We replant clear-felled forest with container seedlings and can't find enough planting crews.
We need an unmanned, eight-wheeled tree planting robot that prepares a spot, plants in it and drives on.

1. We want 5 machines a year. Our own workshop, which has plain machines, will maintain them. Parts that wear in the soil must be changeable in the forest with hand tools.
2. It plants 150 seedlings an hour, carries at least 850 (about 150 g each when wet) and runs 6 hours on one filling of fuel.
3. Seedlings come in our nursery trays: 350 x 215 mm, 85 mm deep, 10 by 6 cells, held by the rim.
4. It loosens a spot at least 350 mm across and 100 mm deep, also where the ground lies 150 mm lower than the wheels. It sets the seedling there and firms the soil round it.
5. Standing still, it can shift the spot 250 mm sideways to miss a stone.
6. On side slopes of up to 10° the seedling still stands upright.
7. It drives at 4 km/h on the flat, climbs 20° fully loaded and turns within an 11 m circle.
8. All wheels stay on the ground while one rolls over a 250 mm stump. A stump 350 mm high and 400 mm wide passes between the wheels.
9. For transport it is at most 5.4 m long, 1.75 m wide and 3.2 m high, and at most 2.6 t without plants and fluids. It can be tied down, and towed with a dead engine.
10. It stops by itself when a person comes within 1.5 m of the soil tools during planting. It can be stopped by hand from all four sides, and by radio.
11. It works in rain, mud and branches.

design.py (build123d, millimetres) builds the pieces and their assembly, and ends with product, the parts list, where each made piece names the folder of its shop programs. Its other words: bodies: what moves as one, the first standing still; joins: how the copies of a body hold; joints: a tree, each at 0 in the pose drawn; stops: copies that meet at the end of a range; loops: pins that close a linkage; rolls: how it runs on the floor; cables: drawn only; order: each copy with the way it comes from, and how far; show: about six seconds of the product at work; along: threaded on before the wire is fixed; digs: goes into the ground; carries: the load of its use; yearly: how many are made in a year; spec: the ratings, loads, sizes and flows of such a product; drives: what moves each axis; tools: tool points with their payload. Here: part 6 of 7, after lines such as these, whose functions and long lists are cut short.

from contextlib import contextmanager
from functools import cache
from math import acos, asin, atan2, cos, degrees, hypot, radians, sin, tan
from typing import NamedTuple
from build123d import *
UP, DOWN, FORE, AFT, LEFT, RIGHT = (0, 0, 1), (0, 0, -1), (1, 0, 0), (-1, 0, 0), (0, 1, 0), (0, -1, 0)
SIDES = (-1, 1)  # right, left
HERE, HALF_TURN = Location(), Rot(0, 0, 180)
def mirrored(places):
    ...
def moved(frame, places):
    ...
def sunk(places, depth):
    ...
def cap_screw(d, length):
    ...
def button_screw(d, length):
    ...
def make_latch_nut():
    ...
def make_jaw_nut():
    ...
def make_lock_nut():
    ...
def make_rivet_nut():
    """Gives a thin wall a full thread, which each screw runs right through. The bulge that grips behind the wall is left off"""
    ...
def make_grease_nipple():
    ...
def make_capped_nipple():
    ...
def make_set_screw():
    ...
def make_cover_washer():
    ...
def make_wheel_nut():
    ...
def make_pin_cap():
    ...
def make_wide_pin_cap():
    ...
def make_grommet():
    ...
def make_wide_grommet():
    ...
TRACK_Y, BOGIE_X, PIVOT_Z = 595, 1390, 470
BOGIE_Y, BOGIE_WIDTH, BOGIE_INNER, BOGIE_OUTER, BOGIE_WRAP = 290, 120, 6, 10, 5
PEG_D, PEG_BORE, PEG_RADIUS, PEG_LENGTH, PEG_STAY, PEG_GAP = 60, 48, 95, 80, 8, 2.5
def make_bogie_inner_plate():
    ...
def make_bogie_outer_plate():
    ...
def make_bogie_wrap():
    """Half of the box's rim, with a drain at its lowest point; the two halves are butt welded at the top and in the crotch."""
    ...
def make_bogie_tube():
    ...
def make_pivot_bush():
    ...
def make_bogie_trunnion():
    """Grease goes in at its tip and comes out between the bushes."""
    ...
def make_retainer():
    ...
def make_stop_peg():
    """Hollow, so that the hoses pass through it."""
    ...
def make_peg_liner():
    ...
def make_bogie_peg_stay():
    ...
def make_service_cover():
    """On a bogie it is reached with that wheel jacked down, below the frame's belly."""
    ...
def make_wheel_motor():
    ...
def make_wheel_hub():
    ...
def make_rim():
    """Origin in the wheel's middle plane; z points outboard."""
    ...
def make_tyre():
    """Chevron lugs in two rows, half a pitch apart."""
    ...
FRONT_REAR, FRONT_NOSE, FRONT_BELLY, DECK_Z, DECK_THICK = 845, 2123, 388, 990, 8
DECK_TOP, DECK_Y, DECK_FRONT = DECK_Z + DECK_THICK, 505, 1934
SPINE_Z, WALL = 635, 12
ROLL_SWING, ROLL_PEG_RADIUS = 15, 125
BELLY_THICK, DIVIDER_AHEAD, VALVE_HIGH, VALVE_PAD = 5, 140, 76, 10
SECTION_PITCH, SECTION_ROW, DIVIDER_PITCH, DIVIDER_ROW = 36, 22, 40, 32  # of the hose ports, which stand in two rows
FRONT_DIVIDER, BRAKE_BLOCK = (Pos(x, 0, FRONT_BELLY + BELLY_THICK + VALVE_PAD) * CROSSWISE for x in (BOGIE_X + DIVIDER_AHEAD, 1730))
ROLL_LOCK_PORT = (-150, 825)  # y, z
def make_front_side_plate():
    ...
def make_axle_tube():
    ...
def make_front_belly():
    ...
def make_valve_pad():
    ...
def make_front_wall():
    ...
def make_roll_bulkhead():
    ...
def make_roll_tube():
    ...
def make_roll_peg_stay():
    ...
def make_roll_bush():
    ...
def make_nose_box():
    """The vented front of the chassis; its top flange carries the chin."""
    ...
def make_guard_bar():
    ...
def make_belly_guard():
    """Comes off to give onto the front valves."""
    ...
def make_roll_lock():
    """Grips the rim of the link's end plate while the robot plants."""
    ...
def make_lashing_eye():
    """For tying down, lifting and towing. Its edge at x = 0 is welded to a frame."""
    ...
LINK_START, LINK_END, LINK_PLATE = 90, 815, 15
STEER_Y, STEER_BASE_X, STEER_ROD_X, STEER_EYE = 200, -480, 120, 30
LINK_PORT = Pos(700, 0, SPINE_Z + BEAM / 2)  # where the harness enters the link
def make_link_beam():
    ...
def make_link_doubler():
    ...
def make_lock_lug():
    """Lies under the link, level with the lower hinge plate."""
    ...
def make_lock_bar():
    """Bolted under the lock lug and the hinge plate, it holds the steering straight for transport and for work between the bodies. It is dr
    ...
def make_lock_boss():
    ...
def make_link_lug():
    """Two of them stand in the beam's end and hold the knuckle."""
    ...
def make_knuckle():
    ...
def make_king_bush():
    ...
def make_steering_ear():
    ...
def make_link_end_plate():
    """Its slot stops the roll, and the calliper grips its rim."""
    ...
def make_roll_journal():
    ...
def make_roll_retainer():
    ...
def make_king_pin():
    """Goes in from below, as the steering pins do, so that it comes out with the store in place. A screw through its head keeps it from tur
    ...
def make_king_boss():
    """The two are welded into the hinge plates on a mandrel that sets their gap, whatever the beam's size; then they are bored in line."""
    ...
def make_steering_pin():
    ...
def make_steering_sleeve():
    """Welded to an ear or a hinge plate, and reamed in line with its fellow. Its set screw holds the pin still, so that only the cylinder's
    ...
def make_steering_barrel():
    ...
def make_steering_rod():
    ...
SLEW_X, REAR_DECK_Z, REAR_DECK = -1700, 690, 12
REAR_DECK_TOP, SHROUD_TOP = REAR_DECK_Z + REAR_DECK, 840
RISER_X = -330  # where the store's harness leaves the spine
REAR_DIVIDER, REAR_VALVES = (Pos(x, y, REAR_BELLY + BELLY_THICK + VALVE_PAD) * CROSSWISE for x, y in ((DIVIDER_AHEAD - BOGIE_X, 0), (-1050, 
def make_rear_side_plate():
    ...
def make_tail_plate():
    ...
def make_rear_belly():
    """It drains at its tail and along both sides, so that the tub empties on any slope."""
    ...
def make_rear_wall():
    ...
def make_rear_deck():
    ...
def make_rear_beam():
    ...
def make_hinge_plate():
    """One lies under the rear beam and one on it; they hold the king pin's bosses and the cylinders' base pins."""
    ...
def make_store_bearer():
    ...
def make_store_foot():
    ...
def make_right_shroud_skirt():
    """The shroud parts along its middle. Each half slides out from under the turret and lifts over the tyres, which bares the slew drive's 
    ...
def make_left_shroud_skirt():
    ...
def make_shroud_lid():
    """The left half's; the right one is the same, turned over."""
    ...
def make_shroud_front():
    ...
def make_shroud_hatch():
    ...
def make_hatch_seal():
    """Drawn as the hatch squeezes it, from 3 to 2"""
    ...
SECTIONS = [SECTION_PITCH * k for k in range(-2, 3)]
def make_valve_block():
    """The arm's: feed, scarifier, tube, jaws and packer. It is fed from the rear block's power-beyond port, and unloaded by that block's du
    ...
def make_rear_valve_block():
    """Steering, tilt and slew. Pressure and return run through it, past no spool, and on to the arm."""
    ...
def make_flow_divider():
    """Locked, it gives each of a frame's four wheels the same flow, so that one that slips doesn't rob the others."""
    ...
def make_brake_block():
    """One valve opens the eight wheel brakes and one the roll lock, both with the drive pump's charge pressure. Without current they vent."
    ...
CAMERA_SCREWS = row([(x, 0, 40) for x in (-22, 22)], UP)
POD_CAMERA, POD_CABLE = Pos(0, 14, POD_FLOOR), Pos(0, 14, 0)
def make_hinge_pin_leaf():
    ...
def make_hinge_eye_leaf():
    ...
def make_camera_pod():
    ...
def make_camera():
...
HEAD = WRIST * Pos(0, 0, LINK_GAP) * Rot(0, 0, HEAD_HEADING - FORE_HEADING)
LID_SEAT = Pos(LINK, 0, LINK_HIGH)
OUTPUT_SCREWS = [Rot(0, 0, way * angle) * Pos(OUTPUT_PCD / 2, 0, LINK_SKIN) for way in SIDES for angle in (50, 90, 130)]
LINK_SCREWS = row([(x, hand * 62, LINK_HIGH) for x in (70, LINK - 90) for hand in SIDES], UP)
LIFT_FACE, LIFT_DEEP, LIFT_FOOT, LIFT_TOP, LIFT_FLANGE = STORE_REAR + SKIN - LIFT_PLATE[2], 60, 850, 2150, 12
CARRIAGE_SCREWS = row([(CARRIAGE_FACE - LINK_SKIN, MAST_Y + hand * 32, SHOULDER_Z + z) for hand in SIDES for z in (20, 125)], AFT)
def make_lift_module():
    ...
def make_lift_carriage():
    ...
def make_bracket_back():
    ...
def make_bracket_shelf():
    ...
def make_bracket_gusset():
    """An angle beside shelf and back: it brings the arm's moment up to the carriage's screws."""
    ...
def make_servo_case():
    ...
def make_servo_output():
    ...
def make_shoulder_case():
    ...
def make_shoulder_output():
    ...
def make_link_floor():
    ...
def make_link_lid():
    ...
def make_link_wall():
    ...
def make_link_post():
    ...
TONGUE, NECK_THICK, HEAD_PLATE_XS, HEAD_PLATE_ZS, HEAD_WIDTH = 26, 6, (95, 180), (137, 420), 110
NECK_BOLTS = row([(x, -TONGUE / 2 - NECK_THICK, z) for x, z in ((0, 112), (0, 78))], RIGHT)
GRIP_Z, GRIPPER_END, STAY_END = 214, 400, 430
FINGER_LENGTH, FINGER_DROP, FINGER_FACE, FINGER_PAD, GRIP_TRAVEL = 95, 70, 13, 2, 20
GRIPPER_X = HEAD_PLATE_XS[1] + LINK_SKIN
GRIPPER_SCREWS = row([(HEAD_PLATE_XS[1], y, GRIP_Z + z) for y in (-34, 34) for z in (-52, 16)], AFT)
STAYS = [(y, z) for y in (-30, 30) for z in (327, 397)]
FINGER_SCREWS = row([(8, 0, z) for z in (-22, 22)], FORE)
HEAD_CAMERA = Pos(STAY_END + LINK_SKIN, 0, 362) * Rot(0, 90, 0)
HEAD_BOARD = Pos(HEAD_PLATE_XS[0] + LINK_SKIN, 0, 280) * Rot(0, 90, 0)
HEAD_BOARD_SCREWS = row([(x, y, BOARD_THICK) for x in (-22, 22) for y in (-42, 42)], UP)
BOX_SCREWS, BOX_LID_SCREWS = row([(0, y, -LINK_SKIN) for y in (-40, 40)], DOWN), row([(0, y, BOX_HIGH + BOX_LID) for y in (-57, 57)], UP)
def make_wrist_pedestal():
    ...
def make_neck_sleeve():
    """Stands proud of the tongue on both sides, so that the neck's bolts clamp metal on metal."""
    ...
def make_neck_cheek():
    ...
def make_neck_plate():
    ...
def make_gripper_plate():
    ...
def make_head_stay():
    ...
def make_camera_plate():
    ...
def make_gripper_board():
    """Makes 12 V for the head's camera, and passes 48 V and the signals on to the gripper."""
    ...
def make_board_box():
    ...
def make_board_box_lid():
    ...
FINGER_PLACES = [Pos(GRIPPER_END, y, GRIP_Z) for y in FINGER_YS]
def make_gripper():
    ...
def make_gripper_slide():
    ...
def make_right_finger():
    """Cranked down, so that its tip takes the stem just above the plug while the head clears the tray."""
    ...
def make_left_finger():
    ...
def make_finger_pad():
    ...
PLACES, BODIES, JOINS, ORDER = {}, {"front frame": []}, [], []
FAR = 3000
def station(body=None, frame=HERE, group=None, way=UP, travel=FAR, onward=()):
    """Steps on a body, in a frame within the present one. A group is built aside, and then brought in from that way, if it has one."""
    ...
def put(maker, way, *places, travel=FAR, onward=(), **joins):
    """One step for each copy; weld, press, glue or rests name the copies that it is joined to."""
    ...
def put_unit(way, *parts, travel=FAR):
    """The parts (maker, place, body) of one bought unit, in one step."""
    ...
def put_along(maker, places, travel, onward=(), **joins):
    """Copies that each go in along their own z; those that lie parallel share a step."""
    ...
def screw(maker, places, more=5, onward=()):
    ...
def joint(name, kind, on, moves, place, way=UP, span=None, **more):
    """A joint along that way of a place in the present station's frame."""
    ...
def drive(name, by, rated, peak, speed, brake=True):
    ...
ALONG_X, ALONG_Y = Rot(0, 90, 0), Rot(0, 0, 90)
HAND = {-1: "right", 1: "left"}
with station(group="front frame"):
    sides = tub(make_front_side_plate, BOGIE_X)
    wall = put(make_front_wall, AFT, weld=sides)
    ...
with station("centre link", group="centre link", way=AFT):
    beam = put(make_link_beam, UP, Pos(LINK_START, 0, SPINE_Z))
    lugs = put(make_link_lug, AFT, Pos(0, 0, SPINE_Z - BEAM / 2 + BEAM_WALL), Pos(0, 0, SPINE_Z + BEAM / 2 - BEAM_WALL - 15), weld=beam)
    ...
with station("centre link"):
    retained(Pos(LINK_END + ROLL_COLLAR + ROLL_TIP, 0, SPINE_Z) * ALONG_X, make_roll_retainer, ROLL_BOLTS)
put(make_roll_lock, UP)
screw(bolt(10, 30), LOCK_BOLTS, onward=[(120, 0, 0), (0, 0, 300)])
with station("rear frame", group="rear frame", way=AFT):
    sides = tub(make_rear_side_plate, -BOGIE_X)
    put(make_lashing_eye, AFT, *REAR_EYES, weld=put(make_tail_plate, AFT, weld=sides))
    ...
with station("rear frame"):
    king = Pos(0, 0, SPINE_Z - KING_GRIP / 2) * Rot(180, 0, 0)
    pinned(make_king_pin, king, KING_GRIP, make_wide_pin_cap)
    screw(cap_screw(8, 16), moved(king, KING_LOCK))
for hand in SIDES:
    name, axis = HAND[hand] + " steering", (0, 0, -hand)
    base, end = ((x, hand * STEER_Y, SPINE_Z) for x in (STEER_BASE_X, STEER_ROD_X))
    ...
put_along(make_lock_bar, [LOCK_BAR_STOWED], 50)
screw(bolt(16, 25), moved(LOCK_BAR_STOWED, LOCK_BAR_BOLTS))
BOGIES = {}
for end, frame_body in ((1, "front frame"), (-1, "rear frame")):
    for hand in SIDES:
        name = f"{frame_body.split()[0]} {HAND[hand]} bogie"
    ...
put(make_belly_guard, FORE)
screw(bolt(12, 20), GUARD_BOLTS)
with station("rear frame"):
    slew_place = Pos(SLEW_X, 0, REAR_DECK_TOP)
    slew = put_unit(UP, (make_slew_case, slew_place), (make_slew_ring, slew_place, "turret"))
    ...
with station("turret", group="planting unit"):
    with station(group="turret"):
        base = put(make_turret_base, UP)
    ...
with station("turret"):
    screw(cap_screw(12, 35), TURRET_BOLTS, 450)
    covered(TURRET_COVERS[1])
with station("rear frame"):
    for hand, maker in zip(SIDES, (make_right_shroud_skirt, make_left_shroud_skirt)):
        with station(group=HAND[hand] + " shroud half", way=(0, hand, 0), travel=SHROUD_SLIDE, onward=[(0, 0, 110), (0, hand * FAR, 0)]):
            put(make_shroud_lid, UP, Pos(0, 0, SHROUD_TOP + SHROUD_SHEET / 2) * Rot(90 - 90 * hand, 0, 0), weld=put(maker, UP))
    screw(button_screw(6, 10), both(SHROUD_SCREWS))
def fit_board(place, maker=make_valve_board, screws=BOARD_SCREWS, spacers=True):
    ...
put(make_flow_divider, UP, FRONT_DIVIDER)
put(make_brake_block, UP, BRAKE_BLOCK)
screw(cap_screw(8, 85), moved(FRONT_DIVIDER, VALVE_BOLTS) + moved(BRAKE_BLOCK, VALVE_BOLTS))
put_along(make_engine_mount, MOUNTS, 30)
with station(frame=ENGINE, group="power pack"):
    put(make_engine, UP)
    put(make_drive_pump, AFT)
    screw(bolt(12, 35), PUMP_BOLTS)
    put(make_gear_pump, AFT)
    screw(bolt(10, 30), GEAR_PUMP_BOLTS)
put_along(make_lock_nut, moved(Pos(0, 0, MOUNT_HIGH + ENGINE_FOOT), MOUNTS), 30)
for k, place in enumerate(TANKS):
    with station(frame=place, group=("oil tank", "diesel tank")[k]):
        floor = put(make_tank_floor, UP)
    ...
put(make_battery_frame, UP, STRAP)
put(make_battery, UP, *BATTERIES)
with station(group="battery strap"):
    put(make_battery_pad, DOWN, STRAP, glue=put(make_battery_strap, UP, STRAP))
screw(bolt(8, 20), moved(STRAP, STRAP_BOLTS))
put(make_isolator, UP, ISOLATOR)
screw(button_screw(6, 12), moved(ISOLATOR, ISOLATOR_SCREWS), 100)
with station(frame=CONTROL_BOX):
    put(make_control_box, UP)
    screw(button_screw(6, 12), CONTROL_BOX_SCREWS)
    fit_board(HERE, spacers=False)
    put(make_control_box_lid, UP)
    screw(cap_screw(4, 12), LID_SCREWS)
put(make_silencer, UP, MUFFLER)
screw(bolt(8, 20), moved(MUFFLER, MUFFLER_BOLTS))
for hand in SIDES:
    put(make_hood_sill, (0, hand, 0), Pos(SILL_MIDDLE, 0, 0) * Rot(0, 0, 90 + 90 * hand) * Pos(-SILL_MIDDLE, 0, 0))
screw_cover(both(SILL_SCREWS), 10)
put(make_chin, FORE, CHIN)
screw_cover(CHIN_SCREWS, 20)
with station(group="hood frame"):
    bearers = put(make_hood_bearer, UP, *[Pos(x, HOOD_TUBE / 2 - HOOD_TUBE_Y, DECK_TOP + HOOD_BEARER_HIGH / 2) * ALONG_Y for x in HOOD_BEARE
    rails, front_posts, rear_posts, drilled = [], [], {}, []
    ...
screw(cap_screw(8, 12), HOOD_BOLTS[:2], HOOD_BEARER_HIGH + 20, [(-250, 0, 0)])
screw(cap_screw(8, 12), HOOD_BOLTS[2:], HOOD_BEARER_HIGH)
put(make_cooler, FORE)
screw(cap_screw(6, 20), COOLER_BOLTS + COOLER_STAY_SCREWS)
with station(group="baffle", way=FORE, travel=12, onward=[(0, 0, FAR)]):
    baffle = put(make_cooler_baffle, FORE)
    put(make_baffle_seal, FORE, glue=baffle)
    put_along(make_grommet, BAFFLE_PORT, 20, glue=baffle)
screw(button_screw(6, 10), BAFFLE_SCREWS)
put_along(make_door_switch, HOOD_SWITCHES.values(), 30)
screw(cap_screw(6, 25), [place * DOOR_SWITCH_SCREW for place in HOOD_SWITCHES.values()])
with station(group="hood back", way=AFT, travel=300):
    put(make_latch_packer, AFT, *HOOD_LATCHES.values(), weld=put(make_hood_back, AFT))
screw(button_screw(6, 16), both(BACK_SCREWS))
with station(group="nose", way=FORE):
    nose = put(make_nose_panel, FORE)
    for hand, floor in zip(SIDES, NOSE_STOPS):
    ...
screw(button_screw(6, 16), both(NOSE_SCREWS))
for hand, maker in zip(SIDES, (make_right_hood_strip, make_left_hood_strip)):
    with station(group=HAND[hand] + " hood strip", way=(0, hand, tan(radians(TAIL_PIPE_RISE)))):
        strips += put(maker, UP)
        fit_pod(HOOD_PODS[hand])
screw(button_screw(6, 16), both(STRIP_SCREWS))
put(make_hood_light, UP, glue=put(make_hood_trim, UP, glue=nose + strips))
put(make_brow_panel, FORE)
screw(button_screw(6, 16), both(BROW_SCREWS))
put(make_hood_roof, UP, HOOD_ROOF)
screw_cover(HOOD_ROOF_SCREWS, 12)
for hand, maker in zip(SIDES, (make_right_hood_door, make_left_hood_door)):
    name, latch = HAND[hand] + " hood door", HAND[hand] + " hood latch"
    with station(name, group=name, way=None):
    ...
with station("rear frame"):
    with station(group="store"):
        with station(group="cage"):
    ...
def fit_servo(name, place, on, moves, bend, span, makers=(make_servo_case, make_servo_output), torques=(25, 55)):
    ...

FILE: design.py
with station("picker carriage", group="picker", way=AFT, travel=20, onward=[(0, FAR, 0)]):
    back = put(make_bracket_back, UP)
    shelf = put(make_bracket_shelf, AFT, SHOULDER, weld=back)
    put(make_bracket_gusset, DOWN, *[SHOULDER * Pos(0, hand * (BRACKET_WIDTH + LINK_SKIN) / 2, 0) for hand in SIDES], weld=back + shelf)
    fit_servo("shoulder", SHOULDER, "picker carriage", "upper link", UPPER_HEADING, (-120, 115), (make_shoulder_case, make_shoulder_output), (90, 200))
    for body, place, axis, *outer in (("upper link", UPPER_LINK, "elbow", "fore link", FORE_HEADING - UPPER_HEADING, (-150, 120)),
                                      ("fore link", FORE_LINK, "wrist", "picker head", HEAD_HEADING - FORE_HEADING, (-170, 170))):
        with station(body, place):
            with station(group=body):
                floor = put(make_link_floor, UP)
                put(make_link_post, UP, *sunk(LINK_SCREWS, LINK_HIGH - LINK_SKIN), weld=floor)
                put(make_link_wall, UP, Pos(LINK / 2, 0, 0), Pos(LINK / 2, 0, 0) * HALF_TURN, weld=floor)
            screw(cap_screw(5, 16), OUTPUT_SCREWS)
            with station(group=body + " lid"):
                put(make_link_lid, UP)
                fit_servo(axis, LID_SEAT, body, *outer)
            screw(button_screw(5, 16), LINK_SCREWS)
    with station("picker head", HEAD):
        with station(group="wrist pedestal"):
            put_along(make_neck_sleeve, sunk(NECK_BOLTS, NECK_THICK), TONGUE + 10, press=put(make_wrist_pedestal, UP))
        screw(cap_screw(5, 16), OUTPUT_SCREWS)
        with station(group="picker head"):
            neck = put(make_neck_plate, UP)
            put(make_neck_cheek, AFT, *[Pos(0, hand * (TONGUE + NECK_THICK) / 2, 0) for hand in SIDES], weld=neck)
            stays = put(make_head_stay, FORE, *[Pos(HEAD_PLATE_XS[0] + LINK_SKIN, y, z) * ALONG_X for y, z in STAYS], weld=neck)
            put(make_gripper_plate, FORE, weld=stays)
            put(make_camera_plate, FORE, weld=stays)
            gripper = put_unit(FORE, (make_gripper, HERE), (make_gripper_slide, HERE, "finger"))
            screw(cap_screw(6, 20), GRIPPER_SCREWS)
            with station(frame=HEAD_BOARD):
                with station(group="board box", way=LEFT, travel=200):
                    put(make_board_box, UP)
                    fit_board(HERE, make_gripper_board, HEAD_BOARD_SCREWS, spacers=False)
                    put(make_board_box_lid, UP)
                    screw(cap_screw(4, 12), BOX_LID_SCREWS)
                screw(cap_screw(4, 12), BOX_SCREWS)
            for hand, body, maker, place in zip(SIDES, ("picker head", "finger"), (make_right_finger, make_left_finger), FINGER_PLACES):
                with station(body, place):
                    put(make_finger_pad, FORE, Pos(0, -hand * (FINGER_FACE + FINGER_PAD / 2), 0), glue=put(maker, FORE))
                    screw(cap_screw(5, 16), FINGER_SCREWS)
            put_along(make_camera, [HEAD_CAMERA], 60)
            screw(cap_screw(4, 12), moved(HEAD_CAMERA, sunk(CAMERA_SCREWS, 36)))
        screw(cap_screw(8, 50), NECK_BOLTS)
        put_along(make_lock_nut, mirrored(NECK_BOLTS), 25)
        joint("gripper", "slide", "picker head", "finger", Pos(FINGER_PLACES[1].position), LEFT, (-GRIP_TRAVEL, 0))
        drive("gripper", gripper, 50, 80, 50)

with station("picker carriage"):
    screw(cap_screw(8, 20), CARRIAGE_SCREWS, onward=[(0, 0, 300)])


# ================================================================ hoses and cables

CABLES = []


def cable(d, *stretches):
    """Runs through stretches of (body, frame, corner, corner, ...); each corner is bent to a little over three diameters."""
    marks = [(body, (frame * Pos(*p)).position) for body, frame, *corners in stretches for p in corners]
    ways = [(b - a).normalized() for (_, a), (_, b) in zip(marks, marks[1:])]
    through = [(*marks[0], ways[0])]
    for (body, p), before, after in zip(marks[1:], ways, ways[1:]):
        reach = 3.3 * d * tan(radians(before.get_angle(after)) / 2)
        through += [(body, p - before * reach, before), (body, p + after * reach, after)] if reach > 0.5 else [(body, p, after)]
    through.append((*marks[-1], ways[-1]))
    CABLES.append({"d": d, "finish": "black rubber", "through": [[body, [round(v, 1) for v in p], [round(v, 4) for v in way]] for body, p, way in through]})


def front(*corners):
    return ("front frame", HERE, *corners)


def rear(*corners):
    return ("rear frame", HERE, *corners)


def port(valves, x, y, z):
    """A port in the top of a block, and the corner at height z above it."""
    foot = valves.position + (x, y, VALVE_HIGH)
    return foot, (foot.X, foot.Y, z)


def past_knuckle(hand, z):
    """Along the link, and with slack past the knuckle on that hand."""
    y, z = hand * 59, SPINE_Z + z
    return ("centre link", HERE, (400, y, z), (150, y - hand * 25, z), (0, y, z)), rear((-150, y - hand * 25, z))


def spine(y, z, hand, tier):
    """From the front frame to the rear one: through the roll journal on the lane y, z, and on at that level through the rear wall."""
    return front((1115, y, SPINE_Z + z)), ("centre link", HERE, (LINK_END - 30, y, SPINE_Z + z)), *past_knuckle(hand, tier), rear((-700, hand * 24, SPINE_Z + tier), (-900, hand * 24, SPINE_Z + tier))


# Hoses are drawn by their outside; their couplings are left off
# Wheels: every motor has its own two DN6 hoses from its frame's flow divider (9.7 L/min, 5 m/s). A leak-oil hose, and a brake line
# that is sleeved with the speed sensors' lead, go to one motor of a bogie and on to the other.
for name, place in BOGIES.items():
    (x, y, _), end = place.position, name.split()[0]
    divider, hand = FRONT_DIVIDER if end == "front" else REAR_DIVIDER, 1 if y > 0 else -1
    ways = [(13, up, 3 + way / 2, 7 * way, 7 * up, way * hand, 66) for way in SIDES for up in SIDES] + [(10, -1, 1.5, 0, -16.5, 1, 94), (6, 1, 1.5, 0, 16, -1, 94)]
    for d, up, column, dx, dz, ahead, lane in ways:
        z, over = PIVOT_Z + PEG_RADIUS + dz, PEG_RADIUS + dz
        tub_way = [*port(divider, up * DIVIDER_ROW, hand * column * DIVIDER_PITCH, z), (x + dx, hand * (105 + 20 * column), z), (x + dx, hand * (BOGIE_Y + 10), z)]
        motor = (330, lane + 6, -69) if up > 0 else (315, lane + 6, -93)
        cable(d, (end + " frame", HERE, *tub_way), (name, place, (dx * hand, lane, over), (ahead * 130, lane, 60 + 10 * up), (ahead * motor[0], *motor[1:])))
    for d, lane in ((10, 75), (6, 95)):
        cable(d, (name, place, (-310, lane, -120), (0, lane, -64), (310, lane, -120)))

# Power pack. Both pumps draw from the oil tank's foot: DN32 for the gear pump's 40 L/min (0.8 m/s), DN19 for the charge pump.
# The work circuit's return (DN16) goes through the cooler and the return filter; only leak oil passes the drive pump's case, whose DN12 drain goes straight to the tank.
FITTING_Z = DECK_TOP + TANK_HIGH + TANK_FITTING
for d, outlet, y, z in zip((42, 27), moved(TANKS[0], sunk(TANK_OUTLETS, -TANK_FITTING)), (0, 40), (1178, 1155)):
    cable(d, front(outlet.position, (outlet.position.X, y, outlet.position.Z), (outlet.position.X, y, z)))
DRAIN_X, FILTER_X, *FUEL_XS = ((tank * p).position.X for tank in TANKS for p in TANK_PORTS)
cable(20, front((1212, 0, 1305), (1212, 0, 1600), (DRAIN_X, 390, 1600), (DRAIN_X, 390, FITTING_Z)))
cable(24, front((1930, 240, 1530), (FILTER_X, 240, 1530), (FILTER_X, 345, 1530)))
cable(25, front((1775, -80, 1570), (1775, -80, 1700), (1965, -80, 1700), (1965, -80, 1590)))
cable(25, front((1750, -125, 1200), (1750, -245, 1200), (1930, -245, 1200)))
for x in FUEL_XS:
    cable(10, front((x, 390, FITTING_Z), (x, 390, 1575), (x, 212, 1575), (x, 212, 1420), (x, 125, 1420)))

# The drive loop (DN12, 39 L/min to each frame) goes from the pump to both flow dividers.
for hand, (y, z) in zip(SIDES, ((-20, 3), (19.5, 7))):
    cable(21, front((1125, hand * 40, 1155), (1125, hand * 40, 880), (1260, hand * 90, 880), *port(FRONT_DIVIDER, -DIVIDER_ROW, hand * DIVIDER_PITCH / 2, 820)[::-1]))
    cable(21, front((1215, hand * 40, 1155), (1215, hand * 40, SPINE_Z + z)), *spine(y, z, hand, 0), rear(*port(REAR_DIVIDER, DIVIDER_ROW, hand * DIVIDER_PITCH / 2, SPINE_Z)[::-1]))

# The work circuit's pressure and return go to the rear valve block's inlet.
INLET = 108
cable(21, front((1030, -40, 1230), (1030, -140, 1230), (1030, -140, 830), (1310, -140, 830), (1310, -11, SPINE_Z - 17.5)), *spine(-11, -17.5, -1, -26),
      rear((-985, -24, SPINE_Z - 26), *port(REAR_VALVES, -SECTION_ROW, INLET, SPINE_Z - 26)[::-1]))
cable(24, front((1930, 245, 1180), (1830, 245, 1180), (1810, 150, 1040), (1810, 150, 690), (1450, 110, 690), (1250, 12, SPINE_Z - 15)), *spine(12, -15, 1, -26),
      rear(*port(REAR_VALVES, SECTION_ROW, INLET, SPINE_Z - 26)[::-1]))

# The brake block takes charge pressure from the drive pump and sends it to the roll lock and to the brakes of both frames; it gathers their leak oil.
for d, hand, (y, z) in ((15, -1, (-9, 21)), (8, 1, (7, 23))):
    cable(d, front(*port(BRAKE_BLOCK, -SECTION_ROW, hand * SECTION_PITCH / 2, 560), *port(FRONT_DIVIDER, DIVIDER_ROW, hand * DIVIDER_PITCH / 2, 560)[::-1]))
    cable(d, front(*port(BRAKE_BLOCK, -SECTION_ROW, hand * 1.5 * SECTION_PITCH, SPINE_Z + z), (1420, hand * 54, SPINE_Z + z), (1280, y, SPINE_Z + z)), *spine(y, z, hand, 26),
          rear(*port(REAR_DIVIDER, -DIVIDER_ROW, hand * DIVIDER_PITCH / 2, SPINE_Z + 26)[::-1]))
for d, column, x, z in ((15, -1.5, 1160, 925), (8, -0.5, 1200, 955)):
    cable(d, front(*port(BRAKE_BLOCK, SECTION_ROW, column * SECTION_PITCH, z), (x, -125, z), (x, -125, 1200), (x, -66, 1200)))
cable(6, front(*port(BRAKE_BLOCK, SECTION_ROW, SECTION_PITCH / 2, 790), (1400, -170, 790), (1000, -170, 790), (920, *ROLL_LOCK_PORT), (FRONT_REAR, *ROLL_LOCK_PORT)))


def slew_centre(y):
    """Up through the slew ring, and round a slack loop in the turret."""
    return rear((SLEW_X, y, 620), (SLEW_X, y, REAR_DECK_TOP)), ("turret", HERE, (SLEW_X, y, 930), (SLEW_X + 110, y, 1000), (SLEW_X + 110, y, 1150))


# Steering, slew and tilt: two hoses each, sleeved with the sensor's lead. The steering cylinders are cross-connected on one section:
# a tee on each of its ports feeds the base of one and the rod side of the other.
POWER_BEYOND, STEERING_SECTION, TILT_SECTION, SLEW_SECTION = SECTIONS[:4]
for way, tilt_port in zip(SIDES, ((480, 1262), (450, 1264))):
    for hand in SIDES:
        z, steering_port = SPINE_Z + 7 * way, -420 if way == hand else -130
        cable(12, rear(*port(REAR_VALVES, -way * SECTION_ROW, STEERING_SECTION, 560 + 10 * way), (-940, hand * 130, z), (-600, hand * 130, z)),
              (HAND[hand] + " steering barrel", HERE, (steering_port, hand * 125, z), (steering_port, hand * (STEER_Y - 24), z)))
    cable(14, rear(*port(REAR_VALVES, way * SECTION_ROW, SLEW_SECTION, 770), (-1360, 175 + 20 * way, 770), (SLEW_X + 245, 175 + 20 * way, 770)))
    x, y, _ = TURRET_PORT.position + (0, 8 * way, 0)
    cable(14, rear(*port(REAR_VALVES, way * SECTION_ROW, TILT_SECTION, 620 + 8 * way), (-1400, -70, 620 + 8 * way)), *slew_centre(42 + 7.5 * way),
          ("turret", HERE, (x, y, 1150), (x, y, 1340), (-1900, 240 + y, 1310), (-2015, tilt_port[0] - 80, 1335)),
          ("tilt barrel", HERE, (ARM_X + TILT_PLANE, tilt_port[0], 1335), (ARM_X + TILT_PLANE, *tilt_port)))


def to_arm_valves(lane):
    """On out of the turret's chin, and in a loop to the valves on the cradle."""
    eye, y, z = (VALVE_SHELF - 42 + 18 * lane, -145), 16 * lane - 5, 975 + 15 * lane
    return (*slew_centre(y), ("turret", HERE, (-1780, y, 1150), (-1800, y, z), (-1925, 25 + y, z), (-2015, 25 + y, z - 35)),
            ("cradle", ARM, (145, eye[0], eye[1] - 25), (80, *eye), (ARM_VALVES.position.X + 40, *eye)))


# Pressure and return for the arm's block come from the rear block's end plate.
for lane in SIDES:
    cable(21, rear(*port(REAR_VALVES, lane * SECTION_ROW, POWER_BEYOND, 630 + 12 * lane), (-1450, -110, 630 + 12 * lane)), *to_arm_valves(lane))


def arm_port(section, way, y):
    """A port in the foot of the arm's valve block, and the corner at y before it."""
    x, z = ARM_VALVES.position.X + way * SECTION_ROW, ARM_VALVES.position.Z + SECTIONS[section]
    return (x, VALVE_SHELF, z), (x, y, z)


# On the arm: the feed cylinder's two hoses (DN10), and four pairs that go up the duct, over to the beam, and down inside it to the head.
cable(17, ("cradle", ARM, *arm_port(0, -1, -15), (-165, -15, -20), (-110, -10, CRANK), (-23, -10, CRANK)))
cable(17, ("cradle", ARM, *arm_port(0, 1, -30), (-22, 10, -100)))
# The jaws' pair hangs in a rolling loop from the head's grommet to the manifold on the yoke; its bottom sinks by half of the tube's stroke.
MOTOR_PORTS = SCARIFIER.position + (MOTOR_D / 2 * cos(radians(45)), -MOTOR_D / 2 * sin(radians(45)), SPINDLE_LENGTH + 80)
RAM_X, (FIXED_X, _, FIXED_Z), (YOKE_X, YOKE_Y, YOKE_PORTS) = TUBE_RAM.position.X, HEAD_PORT.position, (TUBE * MANIFOLD * Pos(0, 0, -MANIFOLD_HIGH)).position
LOOP_Z = YOKE_PORTS - TUBE_STROKE / 2 - 70
for way, tube_port, packer_port, jaw_port in zip(SIDES, (-75, 210), (-50, 170), (-300, -245)):
    y, out, motor_port, loop_y, moving_x = MAST_AT + 7 * way, FIXED_Z + 5 * way, MOTOR_PORTS + (0, 0, 12 * way), YOKE_Y + 6.5 * way, YOKE_X - 10
    loop = [(FIXED_X, loop_y, out), (FIXED_X, loop_y, LOOP_Z + 27), (FIXED_X + 27, loop_y, LOOP_Z), (moving_x - 27, loop_y, LOOP_Z), (moving_x, loop_y, LOOP_Z + 27)]
    under_rib = HEAD_UNDER - HEAD_RIB_DEEP - 20 + 5 * way
    tool_lines = [  # diameter, lane in the duct, lane and turn in the beam, and the way on to the scarifier, the tube, the packer and the jaws
        (17, 213, (0, 9 * way, motor_port.Z), [("beam", ARM, motor_port)]),
        (13, 229, (-14, 7 * way, -225), [("beam", ARM, (-110, y, -225), (-110, y, -75), (RAM_X - 7 * way, 290, -75), (RAM_X, 335, tube_port), (RAM_X, TUBE_AT - 21, tube_port))]),
        (12, 243, (16, 7 * way, -250), [("beam", ARM, (-90, y, -250), (-90, y, -50), (-112, 230, -50), (-112, 300, packer_port), (-112, 470, packer_port), (-26, 539, packer_port))]),
        (8, 255, (10, 19.5 * way, under_rib), [("beam", ARM, (34, 215, under_rib), (34, 215, out), (FIXED_X, 215, out), *loop), ("planting tube", ARM, (moving_x, loop_y, YOKE_PORTS))]),
    ]
    for k, (d, lane, (dx, dy, low), onward) in enumerate(tool_lines):
        x, window, z = -120 + 12 * way, 240 + 14 * k, 85 - 10 * way
        cable(d, ("cradle", ARM, *arm_port(k + 1, way, 10), (x, 90, 10 + 24 * k), (x, window, z), (13 * way, window, z), (13 * way, lane, 225), (13 * way, lane, DUCT_TOP + 60)),
              ("beam", ARM, (-170 + dx, MAST_AT + 60 + dy, DUCT_TOP + 220), (-170 + dx, MAST_AT + dy, HOSE_ENTRY + dx), (dx, MAST_AT + dy, HOSE_ENTRY + dx), (dx, MAST_AT + dy, low)), *onward)
    cable(8, ("planting tube", ARM, (YOKE_X + 10, loop_y, YOKE_PORTS)), ("inner jaw barrel", ARM, (YOKE_X + 10, loop_y, jaw_port), (-11, loop_y, jaw_port)))
    x, z = -CHEEK_SPAN / 2 - 8, jaw_port - 12
    cable(8, ("outer jaw barrel", ARM, (-13, 501, z), (x, 501, z)), ("inner jaw barrel", ARM, (x, 339, z), (-13, 339, z)))

# Electrics; leads that run together are drawn as one
#   24 V: two 12 V 45 Ah batteries in series, with their minus on the engine block, and the 60 A alternator, which is wired to the starter's stud.
#     The isolator feeds the starter; through its 15 A fuse the engine's controller and the sensors, but no valve; and through its 63 A fuse and a 16 mm2 pair the cabinet's fuse box.
#     There each lead has a fuse of its size: converter 40 A (10 mm2), the safety relay's contacts 30 A (6 mm2), computer 7.5 A (1.5 mm2), relay and guard scanners 3 A (0.75 mm2).
#   Switched 24 V 30 A: comes only from the safety relay's contacts, back to the fuse box's second bank. Three fuses of 10 A (2.5 mm2) feed the three valve boards, the front one and the
#     engine's run solenoid by a lead of their own that goes forward through the spine.
#   48 V 15 A, 90 A peak: the converter charges the 10 F buffer, whose chopper holds the rail under 54 V when the lift sinks. Through its 100 A fuse, a 16 mm2 pair and two 150 A contactors
#     the buffer feeds five servo drives (carousel, lift, shoulder, elbow, wrist; 20 A fuses, 2.5 mm2), each with its own hybrid lead for motor, brake and encoder, and through a 3 A fuse and
#     the gripper board the gripper.
#   12 V 0.5 A: the gripper board makes it for the head's camera; the computer's ports feed the other cameras.
#   Three valve boards, ten 24 V 0.8 A outputs each, on CAN: front 7 (pump 2, the eight wheel brakes, roll lock, front divider's lock, lights, lamp), rear 8 (steering 2, slew 2,
#     tilt 2, dump, rear divider's lock) and arm 10 (feed, scarifier, tube, jaws, packer, 2 each). Position, end and speed sensors are CAN nodes on the same leads.
#   The computer glows, starts and throttles the engine over CAN, on a command from the radio remote. The remote's receiver is in the safety relay, with a coax to the antenna on the roof.
#   Scanner, seven cameras and the antenna's GNSS side go to the computer by Ethernet and coax; the front body's share the data lead in the spine with CAN and the stop circuit,
#     and the head's camera has its own lead through the picker.
#   Six stop buttons, the radio stop, four door switches, two guard scanners and the isolator's auxiliary contact lie in series on both channels of the safety relay.
#     It takes the torque off all five drives, drops the 48 V contactors behind the buffer, and cuts the switched 24 V: the engine stops, the pump goes to neutral, the work pressure
#     is dumped, and all spring brakes close. So nothing steers or turns while a door is open; a reset from the remote is needed to start again.
TERMINAL_Z = DECK_TOP + BATTERY_HIGH + 18
terminals = [[(p.position.X + 60, BATTERY_Y + hand * 75, z) for z in (TERMINAL_Z, TERMINAL_Z + 45)] for p in BATTERIES for hand in SIDES]
cable(10, front(*terminals[1], *terminals[2][::-1]))
ISOLATOR_Z = DECK_TOP + ISOLATOR_HIGH
cable(10, front(*terminals[3], (1385, -380, TERMINAL_Z + 45), (1385, -380, ISOLATOR_Z)))
cable(10, front((1408, -360, ISOLATOR_Z), (1408, -360, 1240), (1450, -280, 1240), (1450, -202, 1240)))
cable(10, front(terminals[0][0], (1096, -460, 1330), (1340, -330, 1330), (1340, -133, 1330)))


def gland(k, dx=0, dz=0):
    """Out of the control box, from its board."""
    x, y, z = CONTROL_BOX.position + (BOX_GLAND_XS[k] + dx, 0, 42 + dz)
    return (x, y + 30, z - dz - 28), (x, y + 30, z), (x, y + 105, z)


def from_gland(k, dx, dz, z):
    """Out of the control box and up to that height."""
    *inside, (x, y, low) = gland(k, dx, dz)
    return *inside, (x, y, low), (x, y, z)


def through_baffle(k, lane):
    y, z = BAFFLE_PORT[0].position.Y + 8 * cos(radians(72 * lane)), BAFFLE_PORT[0].position.Z + 8 * sin(radians(72 * lane))
    return *from_gland(k, 4 * cos(radians(120 * lane)), 4 * sin(radians(120 * lane)), z), (1900, y, z), (2040, y, z)


GLAND_Z = gland(0)[-1][2]
cable(7, front(*gland(0), (1410, -290, GLAND_Z), (1410, -345, GLAND_Z)))
cable(5, front(*from_gland(1, 0, 4, 1130), (1160, -200, 1325), (1160, -95, 1325)))
for dx, valve in ((-4, ((1660, -100, 445), (1660, 0, 445), (1630, 0, 445))), (4, ((1850, -150, 600), (1850, -54, 445), (1815, -54, 445)))):
    x, _, z = gland(1, dx, -2)[-1]
    cable(5, front(*gland(1, dx, -2), (x, -150, z), (x, -150, 900), *valve))
for dx, socket in ((-3, (1660, -160, 1235)), (3, (1740, -175, 1290))):
    cable(5, front(*from_gland(3, dx, -3, socket[2]), (socket[0], -240, socket[2]), socket))
cable(5, front(*through_baffle(5, 0), (2070, 0, SCANNER_Z), (2143, 0, SCANNER_Z)))
cable(5, front(*through_baffle(5, 1), (2080, -STOP_Y, 1200), (2080, -STOP_Y, STOP_Z + 20)))
cable(4, front(*through_baffle(5, 2), (2070, 0, SCANNER_Z + LAMP_LEAD), (HOOD_FRONT + VISOR_LIP, 0, SCANNER_Z + LAMP_LEAD)))
cable(5, front((2080, 16 - STOP_Y, STOP_Z + 10), (2080, STOP_Y - 16, STOP_Z + 10)))
for lane, hand, feed in zip((3, 4), SIDES, STOP_LIGHT_FEEDS):
    cable(4, front(*through_baffle(6, lane), (2060, feed.position.Y, STOP_Z), feed.position))
    eye, switch = (HOOD_PODS[hand] * POD_CAMERA).position, (HOOD_SWITCHES[hand] * Pos(0, 30, DOOR_SWITCH_HIGH / 2)).position
    cable(5, front(*from_gland(4, 4 * hand, -3, 1400), (eye.X + 30 * hand, -450, 1620), (eye.X, -450 + 15 * hand, eye.Z), eye))
    over = [(960, -490, 2050), (960, 490, 2050)] * (hand > 0)
    cable(4, front(*from_gland(3 + (hand > 0), 0, 4, 1360), (960, -490, 1400), *over, (960, switch.Y, switch.Z), switch))
cable(4, front(*from_gland(6, -2, -4, 1150), (1950, -480, 1300), (1950, -480, HOOD_LIGHT_FEED.position.Z), HOOD_LIGHT_FEED.position))


def riser(dx, y, z):
    """Up out of the rear beam from that level, through the pan and the store's floor plate."""
    return (RISER_X + dx, y, SPINE_Z + z), (RISER_X + dx, y, 850), (FLOOR_PORT.position.X + dx, y, 880), (FLOOR_PORT.position.X + dx, y, 1020)


def harness(y, z, hand, tier):
    """From the front frame to the rear one, above the hoses: through the roll stop's peg on the lane y, z, and down into the link."""
    high, x = SPINE_Z + ROLL_PEG_RADIUS + z, LINK_PORT.position.X
    return front((1120, y, high), (FRONT_REAR, y, high)), ("centre link", HERE, (x + 52, y, high), (x - 33, y, SPINE_Z + tier)), *past_knuckle(hand, tier)


def plug(z, dx):
    """On the face of the cabinet's module or board at that height."""
    return CABINET_MIDDLE + dx, CABINET_BACK - CABINET_WALL - MODULE_DEEP.get(z, 0) - PLUG_HIGH, z


def from_cabinet(z, lane):
    """From the plug or board at that height, down the cabinet and out through its back; the lanes lie round the hole."""
    dx, out = 19 * cos(radians(30 * lane)), CABINET_GLAND + 19 * sin(radians(30 * lane))
    x = CABINET_MIDDLE + dx
    return plug(z, dx), (x, -675 - 3 * lane, z), (x, -675 - 3 * lane, out), (x, -490 + 5 * lane, out)


def down_the_spine(dx, y):
    return (-620, -380, 1000), *riser(dx, y, -35)[::-1]


def in_the_cabinet(d, start, end, dx):
    """From the module at one height to that at another."""
    y = plug(RELAY_Z, dx)[1] - 3.5 * d
    cable(d, rear(plug(start, dx), (CABINET_MIDDLE + dx, y, start), (CABINET_MIDDLE + dx, y, end), plug(end, dx)))


COMPUTER_X = COMPUTER.position.X - 125
cable(14, front((1385, -345, 1075), (1385, -285, 1075), (1280, -190, 1100), (1280, -190, 790)), *harness(-8, 2, -1, 46),
      rear(*riser(2, -12, 46), (-620, -380, CABINET_GLAND), (CABINET_MIDDLE, -440, CABINET_GLAND), (CABINET_MIDDLE, -620, CABINET_GLAND), (CABINET_MIDDLE + 70, -590, 1250),
           (CABINET_MIDDLE + 70, -590, FUSES_Z - 30)))
for dx, (y, z, tier), onward in ((-4, (8, -2, 43), [(-450, 290, 1000), (COMPUTER_X, 290, 1000)]), (4, (8, 6, 51), [(-620, -380, 1060), *from_cabinet(FUSES_Z, 10)[::-1]])):  # data, and the switched 24 V
    x = gland(2, dx)[-1][0]
    cable(7, front(*gland(2, dx), (x, -170, GLAND_Z), (x, -170, 770 + z)), *harness(y, z, 1, tier), rear(*riser(9, 9 + dx, tier), *onward))
in_the_cabinet(11, FUSES_Z, CONVERTER_Z, -54)
for dx in (-41, -30):  # to the relay's contacts, and switched back
    in_the_cabinet(9, FUSES_Z, RELAY_Z, dx)
for z, dx in zip(BOARD_ZS, (40, 50)):
    in_the_cabinet(7, FUSES_Z, z, dx)
in_the_cabinet(7, CONVERTER_Z, BUFFER_Z, -42)
in_the_cabinet(13, BUFFER_Z, CONTACTORS_Z, -54)
in_the_cabinet(5, RELAY_Z, CONTACTORS_Z, 28)  # the contactors' coils and mirror contacts
for k, (before, z) in enumerate(zip((RELAY_Z, *DRIVE_ZS), DRIVE_ZS)):
    in_the_cabinet(7, CONTACTORS_Z, z, (57, 49, 41, 34, -26)[k])
    in_the_cabinet(5, before, z, (-22, -33)[k % 2])  # safe torque off, from drive to drive
cable(7, rear(*from_cabinet(BOARD_ZS[0], 8), *down_the_spine(-4, 4), (-915, 4, SPINE_Z - 35), (-915, -14, 457), (-965, -14, 457)))
cable(5, rear((-1090, -14, 457), (-1150, -8, 457)))
cable(7, rear(*from_cabinet(BOARD_ZS[1], 7), *down_the_spine(-13, -4), (-1000, -4, SPINE_Z - 35), (-1350, 0, 620)), *to_arm_valves(0))
cable(7, rear(*from_cabinet(FUSES_Z, 6), (-700, -300, 1000), (-560, 330, 1000), (COMPUTER_X, 330, 1000)))
cable(7, rear(*from_cabinet(DRIVE_ZS[0], 0), (-65, -330, 1009), (-65, -190, 1009)))
cable(7, rear(*from_cabinet(DRIVE_ZS[1], 1), (-790, -450, 1100), (-790, -450, 2460), (-790, 200, 2460), (LIFT_FACE - 30, 200, 2460), (LIFT_FACE - 30, MAST_Y, 2460), (LIFT_FACE - 30, MAST_Y, LIFT_TOP + 160)))

# The picker's leads cross under the shelves, hang in a loop to the carriage, and go on through the hollow shafts: shoulder, elbow, wrist, gripper, and the camera's Ethernet.
PICKER_LINKS = [("upper link", UPPER_LINK), ("fore link", FORE_LINK)]
for k in range(5):
    x, y, z, lane = 5 * cos(radians(90 * k)), 5 * sin(radians(90 * k)), 985 + 7 * k, 270 - 8 * k
    source = [*from_cabinet((*DRIVE_ZS[2:], CONTACTORS_Z)[k], 2 + k), (-790, -330, z), (-835, -200, z)] if k < 4 else [(COMPUTER_X, 370, z), (-560, 370, z)]
    way = [rear(*source, (-835, 200, z), (SHOULDER_X + lane, 238, z)),
           ("picker carriage", SHOULDER, (lane, -130, -12), (lane, -77, -12), (lane, -77, -120), *([(90, y, -175 - 3 * k), (x, y, -175 - 3 * k), (x, y, -110)] if k else [(120, 0, -110), (57, 0, -110)]))]
    for n, (body, place) in enumerate(PICKER_LINKS[:k]):
        ends_here = k == n + 1
        way.append((body, place, (x, y, 60), *([(LINK - 45, 0, 60)] if ends_here else [(LINK - 120, 3 * y, 14), (LINK + x, y, 14), (LINK + x, y, 100)])))
    if k > 2:
        y = -3 if k == 4 else 3
        to_board, to_camera = [(125, y, GRIP_Z), (125, -36, GRIP_Z), (125, -36, 280)], [(165, y, GRIP_Z), (165, y, HEAD_CAMERA.position.Z), HEAD_CAMERA.position + (0, y, 0)]
        way.append(("picker head", HEAD, (0, y, 36), (-90, y, 36), (-90, y, 170), (0, y, GRIP_Z), *(to_camera if k == 4 else to_board)))
    cable(5, *way)
cable(5, ("picker head", HEAD, (123, 36, 287), (132, 36, 276), (125, 36, 256), (125, 36, GRIP_Z - 3), (160, 2, GRIP_Z - 3), (GRIPPER_X, 2, GRIP_Z - 3)))
cable(5, ("picker head", HEAD, (123, 36, 271), (125, 0, 271), (125, 0, 318), (125, 3, HEAD_CAMERA.position.Z), HEAD_CAMERA.position + (0, 3, 0)))

# Round the store's walls: stop buttons, door switches, guard scanners, lights, cameras and antenna. The lights' two cores come up in the right stop button's lead.
ROOF_WAY = [(-480, -640, 2440), (-480, 640, 2440)]
cable(5, rear(*from_cabinet(RELAY_Z, 9), (-540, -490, 1060), (-540, -640, 1200), (-480, -680, 1765), (-14, -680, 1765)))
cable(5, rear((-14, -680, 1777), (-460, -680, 1777), *ROOF_WAY, (-535, 660, 2300), (-535, 670, 1700)), ("left store door", HERE, (-440, 680, 1700), (-380, 680, 1765), (-14, 680, 1765)))
cable(5, rear((-14, -680, 1753), (-500, -670, 1753), (-560, -490, 1500), (-807, -490, 1500)))
cable(5, rear((-815, -490, 1520), (-805, -490, 2440), (-805, 490, 2440), (-815, 490, 1520)))
for hand in SIDES:
    feed, eye = STORE_LIGHT_FEED.position, (STORE_PODS[hand] * POD_CAMERA).position
    switch, guard = (DOOR_SWITCHES[hand] * Pos(hand * -12, LUG_HOLE, DOOR_SWITCH_HIGH)).position, (GUARD_LUGS[hand > 0] * GUARD_SCANNER).position
    over = [(switch.X, -660, 2420), (switch.X, 660, 2420), (switch.X, switch.Y, 1765)] * (hand > 0)
    cable(5, rear((18, -680, 1765 + 6 * hand), (switch.X, -680, 1765 + 6 * hand), *over, switch))
    cable(5, rear(guard, guard + (0, 0, 30), guard + (75, 0, 30), guard + (75, 0, -22), (-990, guard.Y, 2500), (-920, guard.Y, 2430), (-841, guard.Y, 2430), (-841, hand * 490, 1520)))
    over = [(8, -680, 2400), (feed.X, -600, 2400), (feed.X, 680, 2400)] if hand > 0 else [(-4, -680, feed.Z)]
    cable(4, rear((2 + 6 * hand, -680, 1785), *over, (feed.X, hand * 680, feed.Z), (feed.X, -hand * feed.Y, feed.Z)))
    cable(5, rear((-300 + 10 * hand, 420, 1000), (-300 + 10 * hand, 520, 1000), (-545, 600, 1100), (-545, 600, 2420), (eye.X, hand * 600, 2440), (eye.X, hand * 706, 2440), (eye.X, hand * 700, eye.Z), eye))
    x, y, z = (CAMERA_LUGS[hand > 0] * GROUND_CAMERA).position
    cable(5, rear((-260 + 10 * hand, 420, 1000), (-260 + 10 * hand, 540, 1000), (-556, 606 + 4 * hand, 1090), (-556, 606 + 4 * hand, 2430), (-780, y, 2430), (-920, y, 2430), (-990, y, 2500),
                  (x + 70, y, 2500), (x + 70, y, z + 33), (x, y, z + 33), (x, y, z)))
cable(5, rear((-330, 420, 1000), (-330, 500, 1000), (-555, 590, 1100), (-555, 590, 2460), (*tuple(ANTENNA.position)[:2], 2460), ANTENNA.position - (0, 0, 20)))
cable(5, rear(*from_cabinet(RELAY_Z, 11), (-556, -435, 1060), (-556, -610, 1180), (-556, -610, 2450), ANTENNA.position + (0, -5, -165), ANTENNA.position + (0, -5, -20)))  # the radio's coax

def copies(maker):
    return [place * maker() for place in PLACES[maker.title]]


if __name__ == "__main__":
    assembly = Compound(children=[
        *copies(make_axle_tube),  # Axle tube
        *copies(make_bogie_peg_stay),  # Bogie peg stay
        *copies(make_bogie_trunnion),  # Bogie trunnion
        *copies(make_front_side_plate),  # Front side plate
        *copies(make_grease_nipple),  # Grease nipple
        *copies(make_stop_peg),  # Stop peg
        *copies(make_peg_liner),  # Peg liner
        *copies(make_front_wall),  # Front wall
        *copies(make_roll_tube),  # Roll tube
        *copies(make_roll_peg_stay),  # Roll peg stay
        *copies(make_roll_bulkhead),  # Roll bulkhead
        *copies(make_front_belly),  # Front belly
        *copies(make_valve_pad),  # Valve pad
        *copies(make_lashing_eye),  # Lashing eye
        *copies(make_lock_boss),  # Lock boss
        *copies(make_guard_bar),  # Guard bar
        *copies(make_nose_box),  # Nose box
        *copies(make_rivet_nut),  # Rivet nut
        *copies(make_front_deck),  # Front deck
        *copies(make_roll_bush),  # Roll bush
        *copies(make_link_beam),  # Link beam
        *copies(make_link_lug),  # Link lug
        *copies(make_knuckle),  # Knuckle
        *copies(make_steering_ear),  # Steering ear
        *copies(make_steering_sleeve),  # Steering sleeve
        *copies(make_link_doubler),  # Link doubler
        *copies(make_lock_lug),  # Lock lug
        *copies(make_link_end_plate),  # Link end plate
        *copies(make_roll_journal),  # Roll journal
        *copies(make_king_bush),  # King bush
        *copies(make_wide_grommet),  # Wide grommet
        *copies(make_roll_retainer),  # Roll retainer
        *copies(make_roll_lock),  # Roll lock
        *copies(make_rear_side_plate),  # Rear side plate
        *copies(make_tail_plate),  # Tail plate
        *copies(make_rear_wall),  # Rear wall
        *copies(make_rear_belly),  # Rear belly
        *copies(make_hinge_plate),  # Hinge plate
        *copies(make_rear_beam),  # Rear beam
        *copies(make_king_boss),  # King boss
        *copies(make_rear_deck),  # Rear deck
        *copies(make_grommet),  # Grommet
        *copies(make_store_bearer),  # Store bearer
        *copies(make_store_foot),  # Store foot
        *copies(make_king_pin),  # King pin
        *copies(make_wide_pin_cap),  # Wide pin cap
        *copies(make_steering_barrel),  # Steering barrel
        *copies(make_steering_rod),  # Steering rod
        *copies(make_capped_nipple),  # Capped nipple
        *copies(make_steering_pin),  # Steering pin
        *copies(make_pin_cap),  # Pin cap
        *copies(make_set_screw),  # Set screw
        *copies(make_lock_bar),  # Lock bar
        *copies(make_bogie_outer_plate),  # Bogie outer plate
        *copies(make_bogie_tube),  # Bogie tube
        *copies(make_bogie_wrap),  # Bogie wrap
        *copies(make_bogie_inner_plate),  # Bogie inner plate
        *copies(make_pivot_bush),  # Pivot bush
        *copies(make_wheel_motor),  # Wheel motor
        *copies(make_wheel_hub),  # Wheel hub
        *copies(make_service_cover),  # Service cover
        *copies(make_retainer),  # Retainer
        *copies(make_rim),  # Rim
        *copies(make_tyre),  # Tyre
        *copies(make_wheel_nut),  # Wheel nut
        *copies(make_belly_guard),  # Belly guard
        *copies(make_slew_case),  # Slew case
        *copies(make_slew_ring),  # Slew ring
        *copies(make_flow_divider),  # Flow divider
        *copies(make_rear_valve_block),  # Rear valve block
        *copies(make_shroud_front),  # Shroud front
        *copies(make_shroud_hatch),  # Shroud hatch
        *copies(make_hatch_seal),  # Hatch seal
        *copies(make_turret_base),  # Turret base
        *copies(make_turret_side),  # Turret side
        *copies(make_turret_chin),  # Turret chin
        *copies(make_turret_back),  # Turret back
        *copies(make_anchor_boss),  # Anchor boss
        *copies(make_turret_gusset),  # Turret gusset
        *copies(make_turret_bulkhead),  # Turret bulkhead
        *copies(make_tilt_tube),  # Tilt tube
        *copies(make_turret_hood),  # Turret hood
        *copies(make_sleeve),  # Sleeve
        *copies(make_feed_cheek),  # Feed cheek
        *copies(make_feed_back),  # Feed back
        *copies(make_feed_cap),  # Feed cap
        *copies(make_valve_shelf),  # Valve shelf
        *copies(make_hose_duct),  # Hose duct
        *copies(make_cradle_web),  # Cradle web
        *copies(make_chute_back),  # Chute back
        *copies(make_chute_cheek),  # Chute cheek
        *copies(make_chute_mouth),  # Chute mouth
        *copies(make_cradle_plate),  # Cradle plate
        *copies(make_tilt_trunnion),  # Tilt trunnion
        *copies(make_fork_spacer),  # Fork spacer
        *copies(make_fork_cheek),  # Fork cheek
        *copies(make_wear_pad),  # Wear pad
        *copies(make_tilt_barrel),  # Tilt barrel
        *copies(make_tilt_rod),  # Tilt rod
        *copies(make_anchor_pin),  # Anchor pin
        *copies(make_crank_pin),  # Crank pin
        *copies(make_feed_barrel),  # Feed barrel
        *copies(make_feed_rod),  # Feed rod
        *copies(make_feed_pin),  # Feed pin
        *copies(make_transport_pin),  # Transport pin
        *copies(make_pin_clip),  # Pin clip
        *copies(make_valve_block),  # Valve block
        *copies(make_valve_hood),  # Valve hood
        *copies(make_valve_hood_side),  # Valve hood side
        *copies(make_head_plate),  # Head plate
        *copies(make_beam),  # Beam
        *copies(make_beam_cap),  # Beam cap
        *copies(make_tube_guide),  # Tube guide
        *copies(make_feed_lug),  # Feed lug
        *copies(make_transport_lug),  # Transport lug
        *copies(make_head_rib),  # Head rib
        *copies(make_head_side),  # Head side
        *copies(make_head_back),  # Head back
        *copies(make_head_front),  # Head front
        *copies(make_motor_plate),  # Motor plate
        *copies(make_beam_marker),  # Beam marker
        *copies(make_tube_bush),  # Tube bush
        *copies(make_tube_wiper),  # Tube wiper
        *copies(make_spindle_case),  # Spindle case
        *copies(make_spindle),  # Spindle
        *copies(make_scarifier_motor),  # Scarifier motor
        *copies(make_scarifier_shaft),  # Scarifier shaft
        *copies(make_scarifier_hub),  # Scarifier hub
        *copies(make_scarifier_disc),  # Scarifier disc
        *copies(make_cutter_arm),  # Cutter arm
        *copies(make_tooth),  # Tooth
        *copies(make_tube_barrel),  # Tube barrel
        *copies(make_tube_rod),  # Tube rod
        *copies(make_planting_tube),  # Planting tube
        *copies(make_tube_yoke),  # Tube yoke
        *copies(make_jaw_cheek),  # Jaw cheek
        *copies(make_jaw_bush),  # Jaw bush
        *copies(make_jaw),  # Jaw
        *copies(make_jaw_ear),  # Jaw ear
        *copies(make_jaw_barrel),  # Jaw barrel
        *copies(make_jaw_rod),  # Jaw rod
        *copies(make_jaw_pin),  # Jaw pin
        *copies(make_jaw_nut),  # Jaw nut
        *copies(make_cheek_pin),  # Cheek pin
        *copies(make_jaw_manifold),  # Jaw manifold
        *copies(make_tube_funnel),  # Tube funnel
        *copies(make_packer_barrel),  # Packer barrel
        *copies(make_packer_rod),  # Packer rod
        *copies(make_packer_foot),  # Packer foot
        *copies(make_foot_rib),  # Foot rib
        *copies(make_beam_shoe),  # Beam shoe
        *copies(make_right_shroud_skirt),  # Right shroud skirt
        *copies(make_shroud_lid),  # Shroud lid
        *copies(make_left_shroud_skirt),  # Left shroud skirt
        *copies(make_brake_block),  # Brake block
        *copies(make_engine_mount),  # Engine mount
        *copies(make_engine),  # Engine
        *copies(make_drive_pump),  # Drive pump
        *copies(make_gear_pump),  # Gear pump
        *copies(make_lock_nut),  # Lock nut
        *copies(make_tank_floor),  # Tank floor
        *copies(make_outlet_wall),  # Outlet wall
        *copies(make_tank_wall),  # Tank wall
        *copies(make_tank_lid),  # Tank lid
        *copies(make_filler),  # Filler
        *copies(make_tank_fitting),  # Tank fitting
        *copies(make_return_filter),  # Return filter
        *copies(make_suction_fitting),  # Suction fitting
        *copies(make_battery_frame),  # Battery frame
        *copies(make_battery),  # Battery
        *copies(make_battery_strap),  # Battery strap
        *copies(make_battery_pad),  # Battery pad
        *copies(make_isolator),  # Isolator
        *copies(make_control_box),  # Control box
        *copies(make_valve_board),  # Valve board
        *copies(make_control_box_lid),  # Control box lid
        *copies(make_silencer),  # Silencer
        *copies(make_hood_sill),  # Hood sill
        *copies(make_cover_washer),  # Cover washer
        *copies(make_chin),  # Chin
        *copies(make_hood_bearer),  # Hood bearer
        *copies(make_hood_rear_post),  # Hood rear post
        *copies(make_post_lug),  # Post lug
        *copies(make_right_hood_rail),  # Right hood rail
        *copies(make_right_hood_slant),  # Right hood slant
        *copies(make_hood_front_post),  # Hood front post
        *copies(make_cooler_stay),  # Cooler stay
        *copies(make_left_hood_rail),  # Left hood rail
        *copies(make_left_hood_slant),  # Left hood slant
        *copies(make_hood_bow),  # Hood bow
        *copies(make_roof_post),  # Roof post
        *copies(make_cooler),  # Cooler
        *copies(make_cooler_baffle),  # Cooler baffle
        *copies(make_baffle_seal),  # Baffle seal
        *copies(make_door_switch),  # Door switch
        *copies(make_hood_back),  # Hood back
        *copies(make_latch_packer),  # Latch packer
        *copies(make_nose_panel),  # Nose panel
        *copies(make_stop_cup),  # Stop cup
        *copies(make_stop_frame),  # Stop frame
        *copies(make_stop_light),  # Stop light
        *copies(make_stop_plate),  # Stop plate
        *copies(make_stop_collar),  # Stop collar
        *copies(make_stop_knob),  # Stop knob
        *copies(make_stop_contacts),  # Stop contacts
        *copies(make_scanner_well),  # Scanner well
        *copies(make_scanner_bezel),  # Scanner bezel
        *copies(make_scanner_cheeks),  # Scanner cheeks
        *copies(make_scanner_visor),  # Scanner visor
        *copies(make_work_lamp),  # Work lamp
        *copies(make_scanner_bracket),  # Scanner bracket
        *copies(make_scanner_rib),  # Scanner rib
        *copies(make_scanner),  # Scanner
        *copies(make_right_hood_strip),  # Right hood strip
        *copies(make_camera_pod),  # Camera pod
        *copies(make_camera),  # Camera
        *copies(make_left_hood_strip),  # Left hood strip
        *copies(make_hood_trim),  # Hood trim
        *copies(make_hood_light),  # Hood light
        *copies(make_brow_panel),  # Brow panel
        *copies(make_hood_roof),  # Hood roof
        *copies(make_right_hood_door),  # Right hood door
        *copies(make_door_rib),  # Door rib
        *copies(make_keeper_lug),  # Keeper lug
        *copies(make_hinge_pin_leaf),  # Hinge pin leaf
        *copies(make_hinge_eye_leaf),  # Hinge eye leaf
        *copies(make_latch_keeper),  # Latch keeper
        *copies(make_latch_base),  # Latch base
        *copies(make_latch_lever),  # Latch lever
        *copies(make_left_hood_door),  # Left hood door
        *copies(make_floor_cross),  # Floor cross
        *copies(make_sleeper),  # Sleeper
        *copies(make_crush_sleeve),  # Crush sleeve
        *copies(make_front_floor_cross),  # Front floor cross
        *copies(make_table_bearer),  # Table bearer
        *copies(make_floor_plate),  # Floor plate
        *copies(make_store_post),  # Store post
        *copies(make_store_front_post),  # Store front post
        *copies(make_seam_lug),  # Seam lug
        *copies(make_lift_plate),  # Lift plate
        *copies(make_cabinet),  # Cabinet
        *copies(make_cabinet_side),  # Cabinet side
        *copies(make_rear_top_cross),  # Rear top cross
        *copies(make_front_top_cross),  # Front top cross
        *copies(make_top_rail),  # Top rail
        *copies(make_corner_plate),  # Corner plate
        *copies(make_front_roof_post),  # Front roof post
        *copies(make_canopy_rib),  # Canopy rib
        *copies(make_canopy_bar),  # Canopy bar
        *copies(make_long_canopy_post),  # Long canopy post
        *copies(make_middle_canopy_post),  # Middle canopy post
        *copies(make_short_canopy_post),  # Short canopy post
        *copies(make_camera_lug),  # Camera lug
        *copies(make_guard_lug),  # Guard lug
        *copies(make_store_pan),  # Store pan
        *copies(make_computer),  # Computer
        *copies(make_table_case),  # Table case
        *copies(make_table_ring),  # Table ring
        *copies(make_column_foot),  # Column foot
        *copies(make_column),  # Column
        *copies(make_shelf),  # Shelf
        *copies(make_shelf_rib),  # Shelf rib
        *copies(make_column_head),  # Column head
        *copies(make_tray),  # Tray
        *copies(make_bearing_carrier),  # Bearing carrier
        *copies(make_column_bearing),  # Column bearing
        *copies(make_roof_bow),  # Roof bow
        *copies(make_guard_scanner),  # Guard scanner
        *copies(make_tray_bar),  # Tray bar
        *copies(make_servo_drive),  # Servo drive
        *copies(make_buffer),  # Buffer
        *copies(make_contactor_unit),  # Contactor unit
        *copies(make_converter),  # Converter
        *copies(make_safety_relay),  # Safety relay
        *copies(make_fuse_box),  # Fuse box
        *copies(make_board_spacer),  # Board spacer
        *copies(make_store_front),  # Store front
        *copies(make_front_band),  # Front band
        *copies(make_right_store_side),  # Right store side
        *copies(make_stop_bezel),  # Stop bezel
        *copies(make_right_store_door),  # Right store door
        *copies(make_door_handle),  # Door handle
        *copies(make_latch_nut),  # Latch nut
        *copies(make_right_band),  # Right band
        *copies(make_right_store_trim),  # Right store trim
        *copies(make_right_store_light),  # Right store light
        *copies(make_left_store_side),  # Left store side
        *copies(make_left_store_door),  # Left store door
        *copies(make_left_band),  # Left band
        *copies(make_left_store_trim),  # Left store trim
        *copies(make_left_store_light),  # Left store light
        *copies(make_cabinet_door),  # Cabinet door
        *copies(make_cabinet_door_end),  # Cabinet door end
        *copies(make_door_sleeve),  # Door sleeve
        *copies(make_cabinet_seal),  # Cabinet seal
        *copies(make_thumb_screw),  # Thumb screw
        *copies(make_store_roof),  # Store roof
        *copies(make_canopy_roof),  # Canopy roof
        *copies(make_roof_tape),  # Roof tape
        *copies(make_roof_washer),  # Roof washer
        *copies(make_antenna),  # Antenna
        *copies(make_lift_module),  # Lift module
        *copies(make_lift_carriage),  # Lift carriage
        *copies(make_bracket_back),  # Bracket back
        *copies(make_bracket_shelf),  # Bracket shelf
        *copies(make_bracket_gusset),  # Bracket gusset
        *copies(make_shoulder_case),  # Shoulder case
        *copies(make_shoulder_output),  # Shoulder output
        *copies(make_link_floor),  # Link floor
        *copies(make_link_post),  # Link post
        *copies(make_link_wall),  # Link wall
        *copies(make_link_lid),  # Link lid
        *copies(make_servo_case),  # Servo case
        *copies(make_servo_output),  # Servo output
        *copies(make_wrist_pedestal),  # Wrist pedestal
        *copies(make_neck_sleeve),  # Neck sleeve
        *copies(make_neck_plate),  # Neck plate
        *copies(make_neck_cheek),  # Neck cheek
        *copies(make_head_stay),  # Head stay
        *copies(make_gripper_plate),  # Gripper plate
        *copies(make_camera_plate),  # Camera plate
        *copies(make_gripper),  # Gripper
        *copies(make_gripper_slide),  # Gripper slide
        *copies(make_board_box),  # Board box
        *copies(make_gripper_board),  # Gripper board
        *copies(make_board_box_lid),  # Board box lid
        *copies(make_right_finger),  # Right finger
        *copies(make_finger_pad),  # Finger pad
        *copies(make_left_finger),  # Left finger
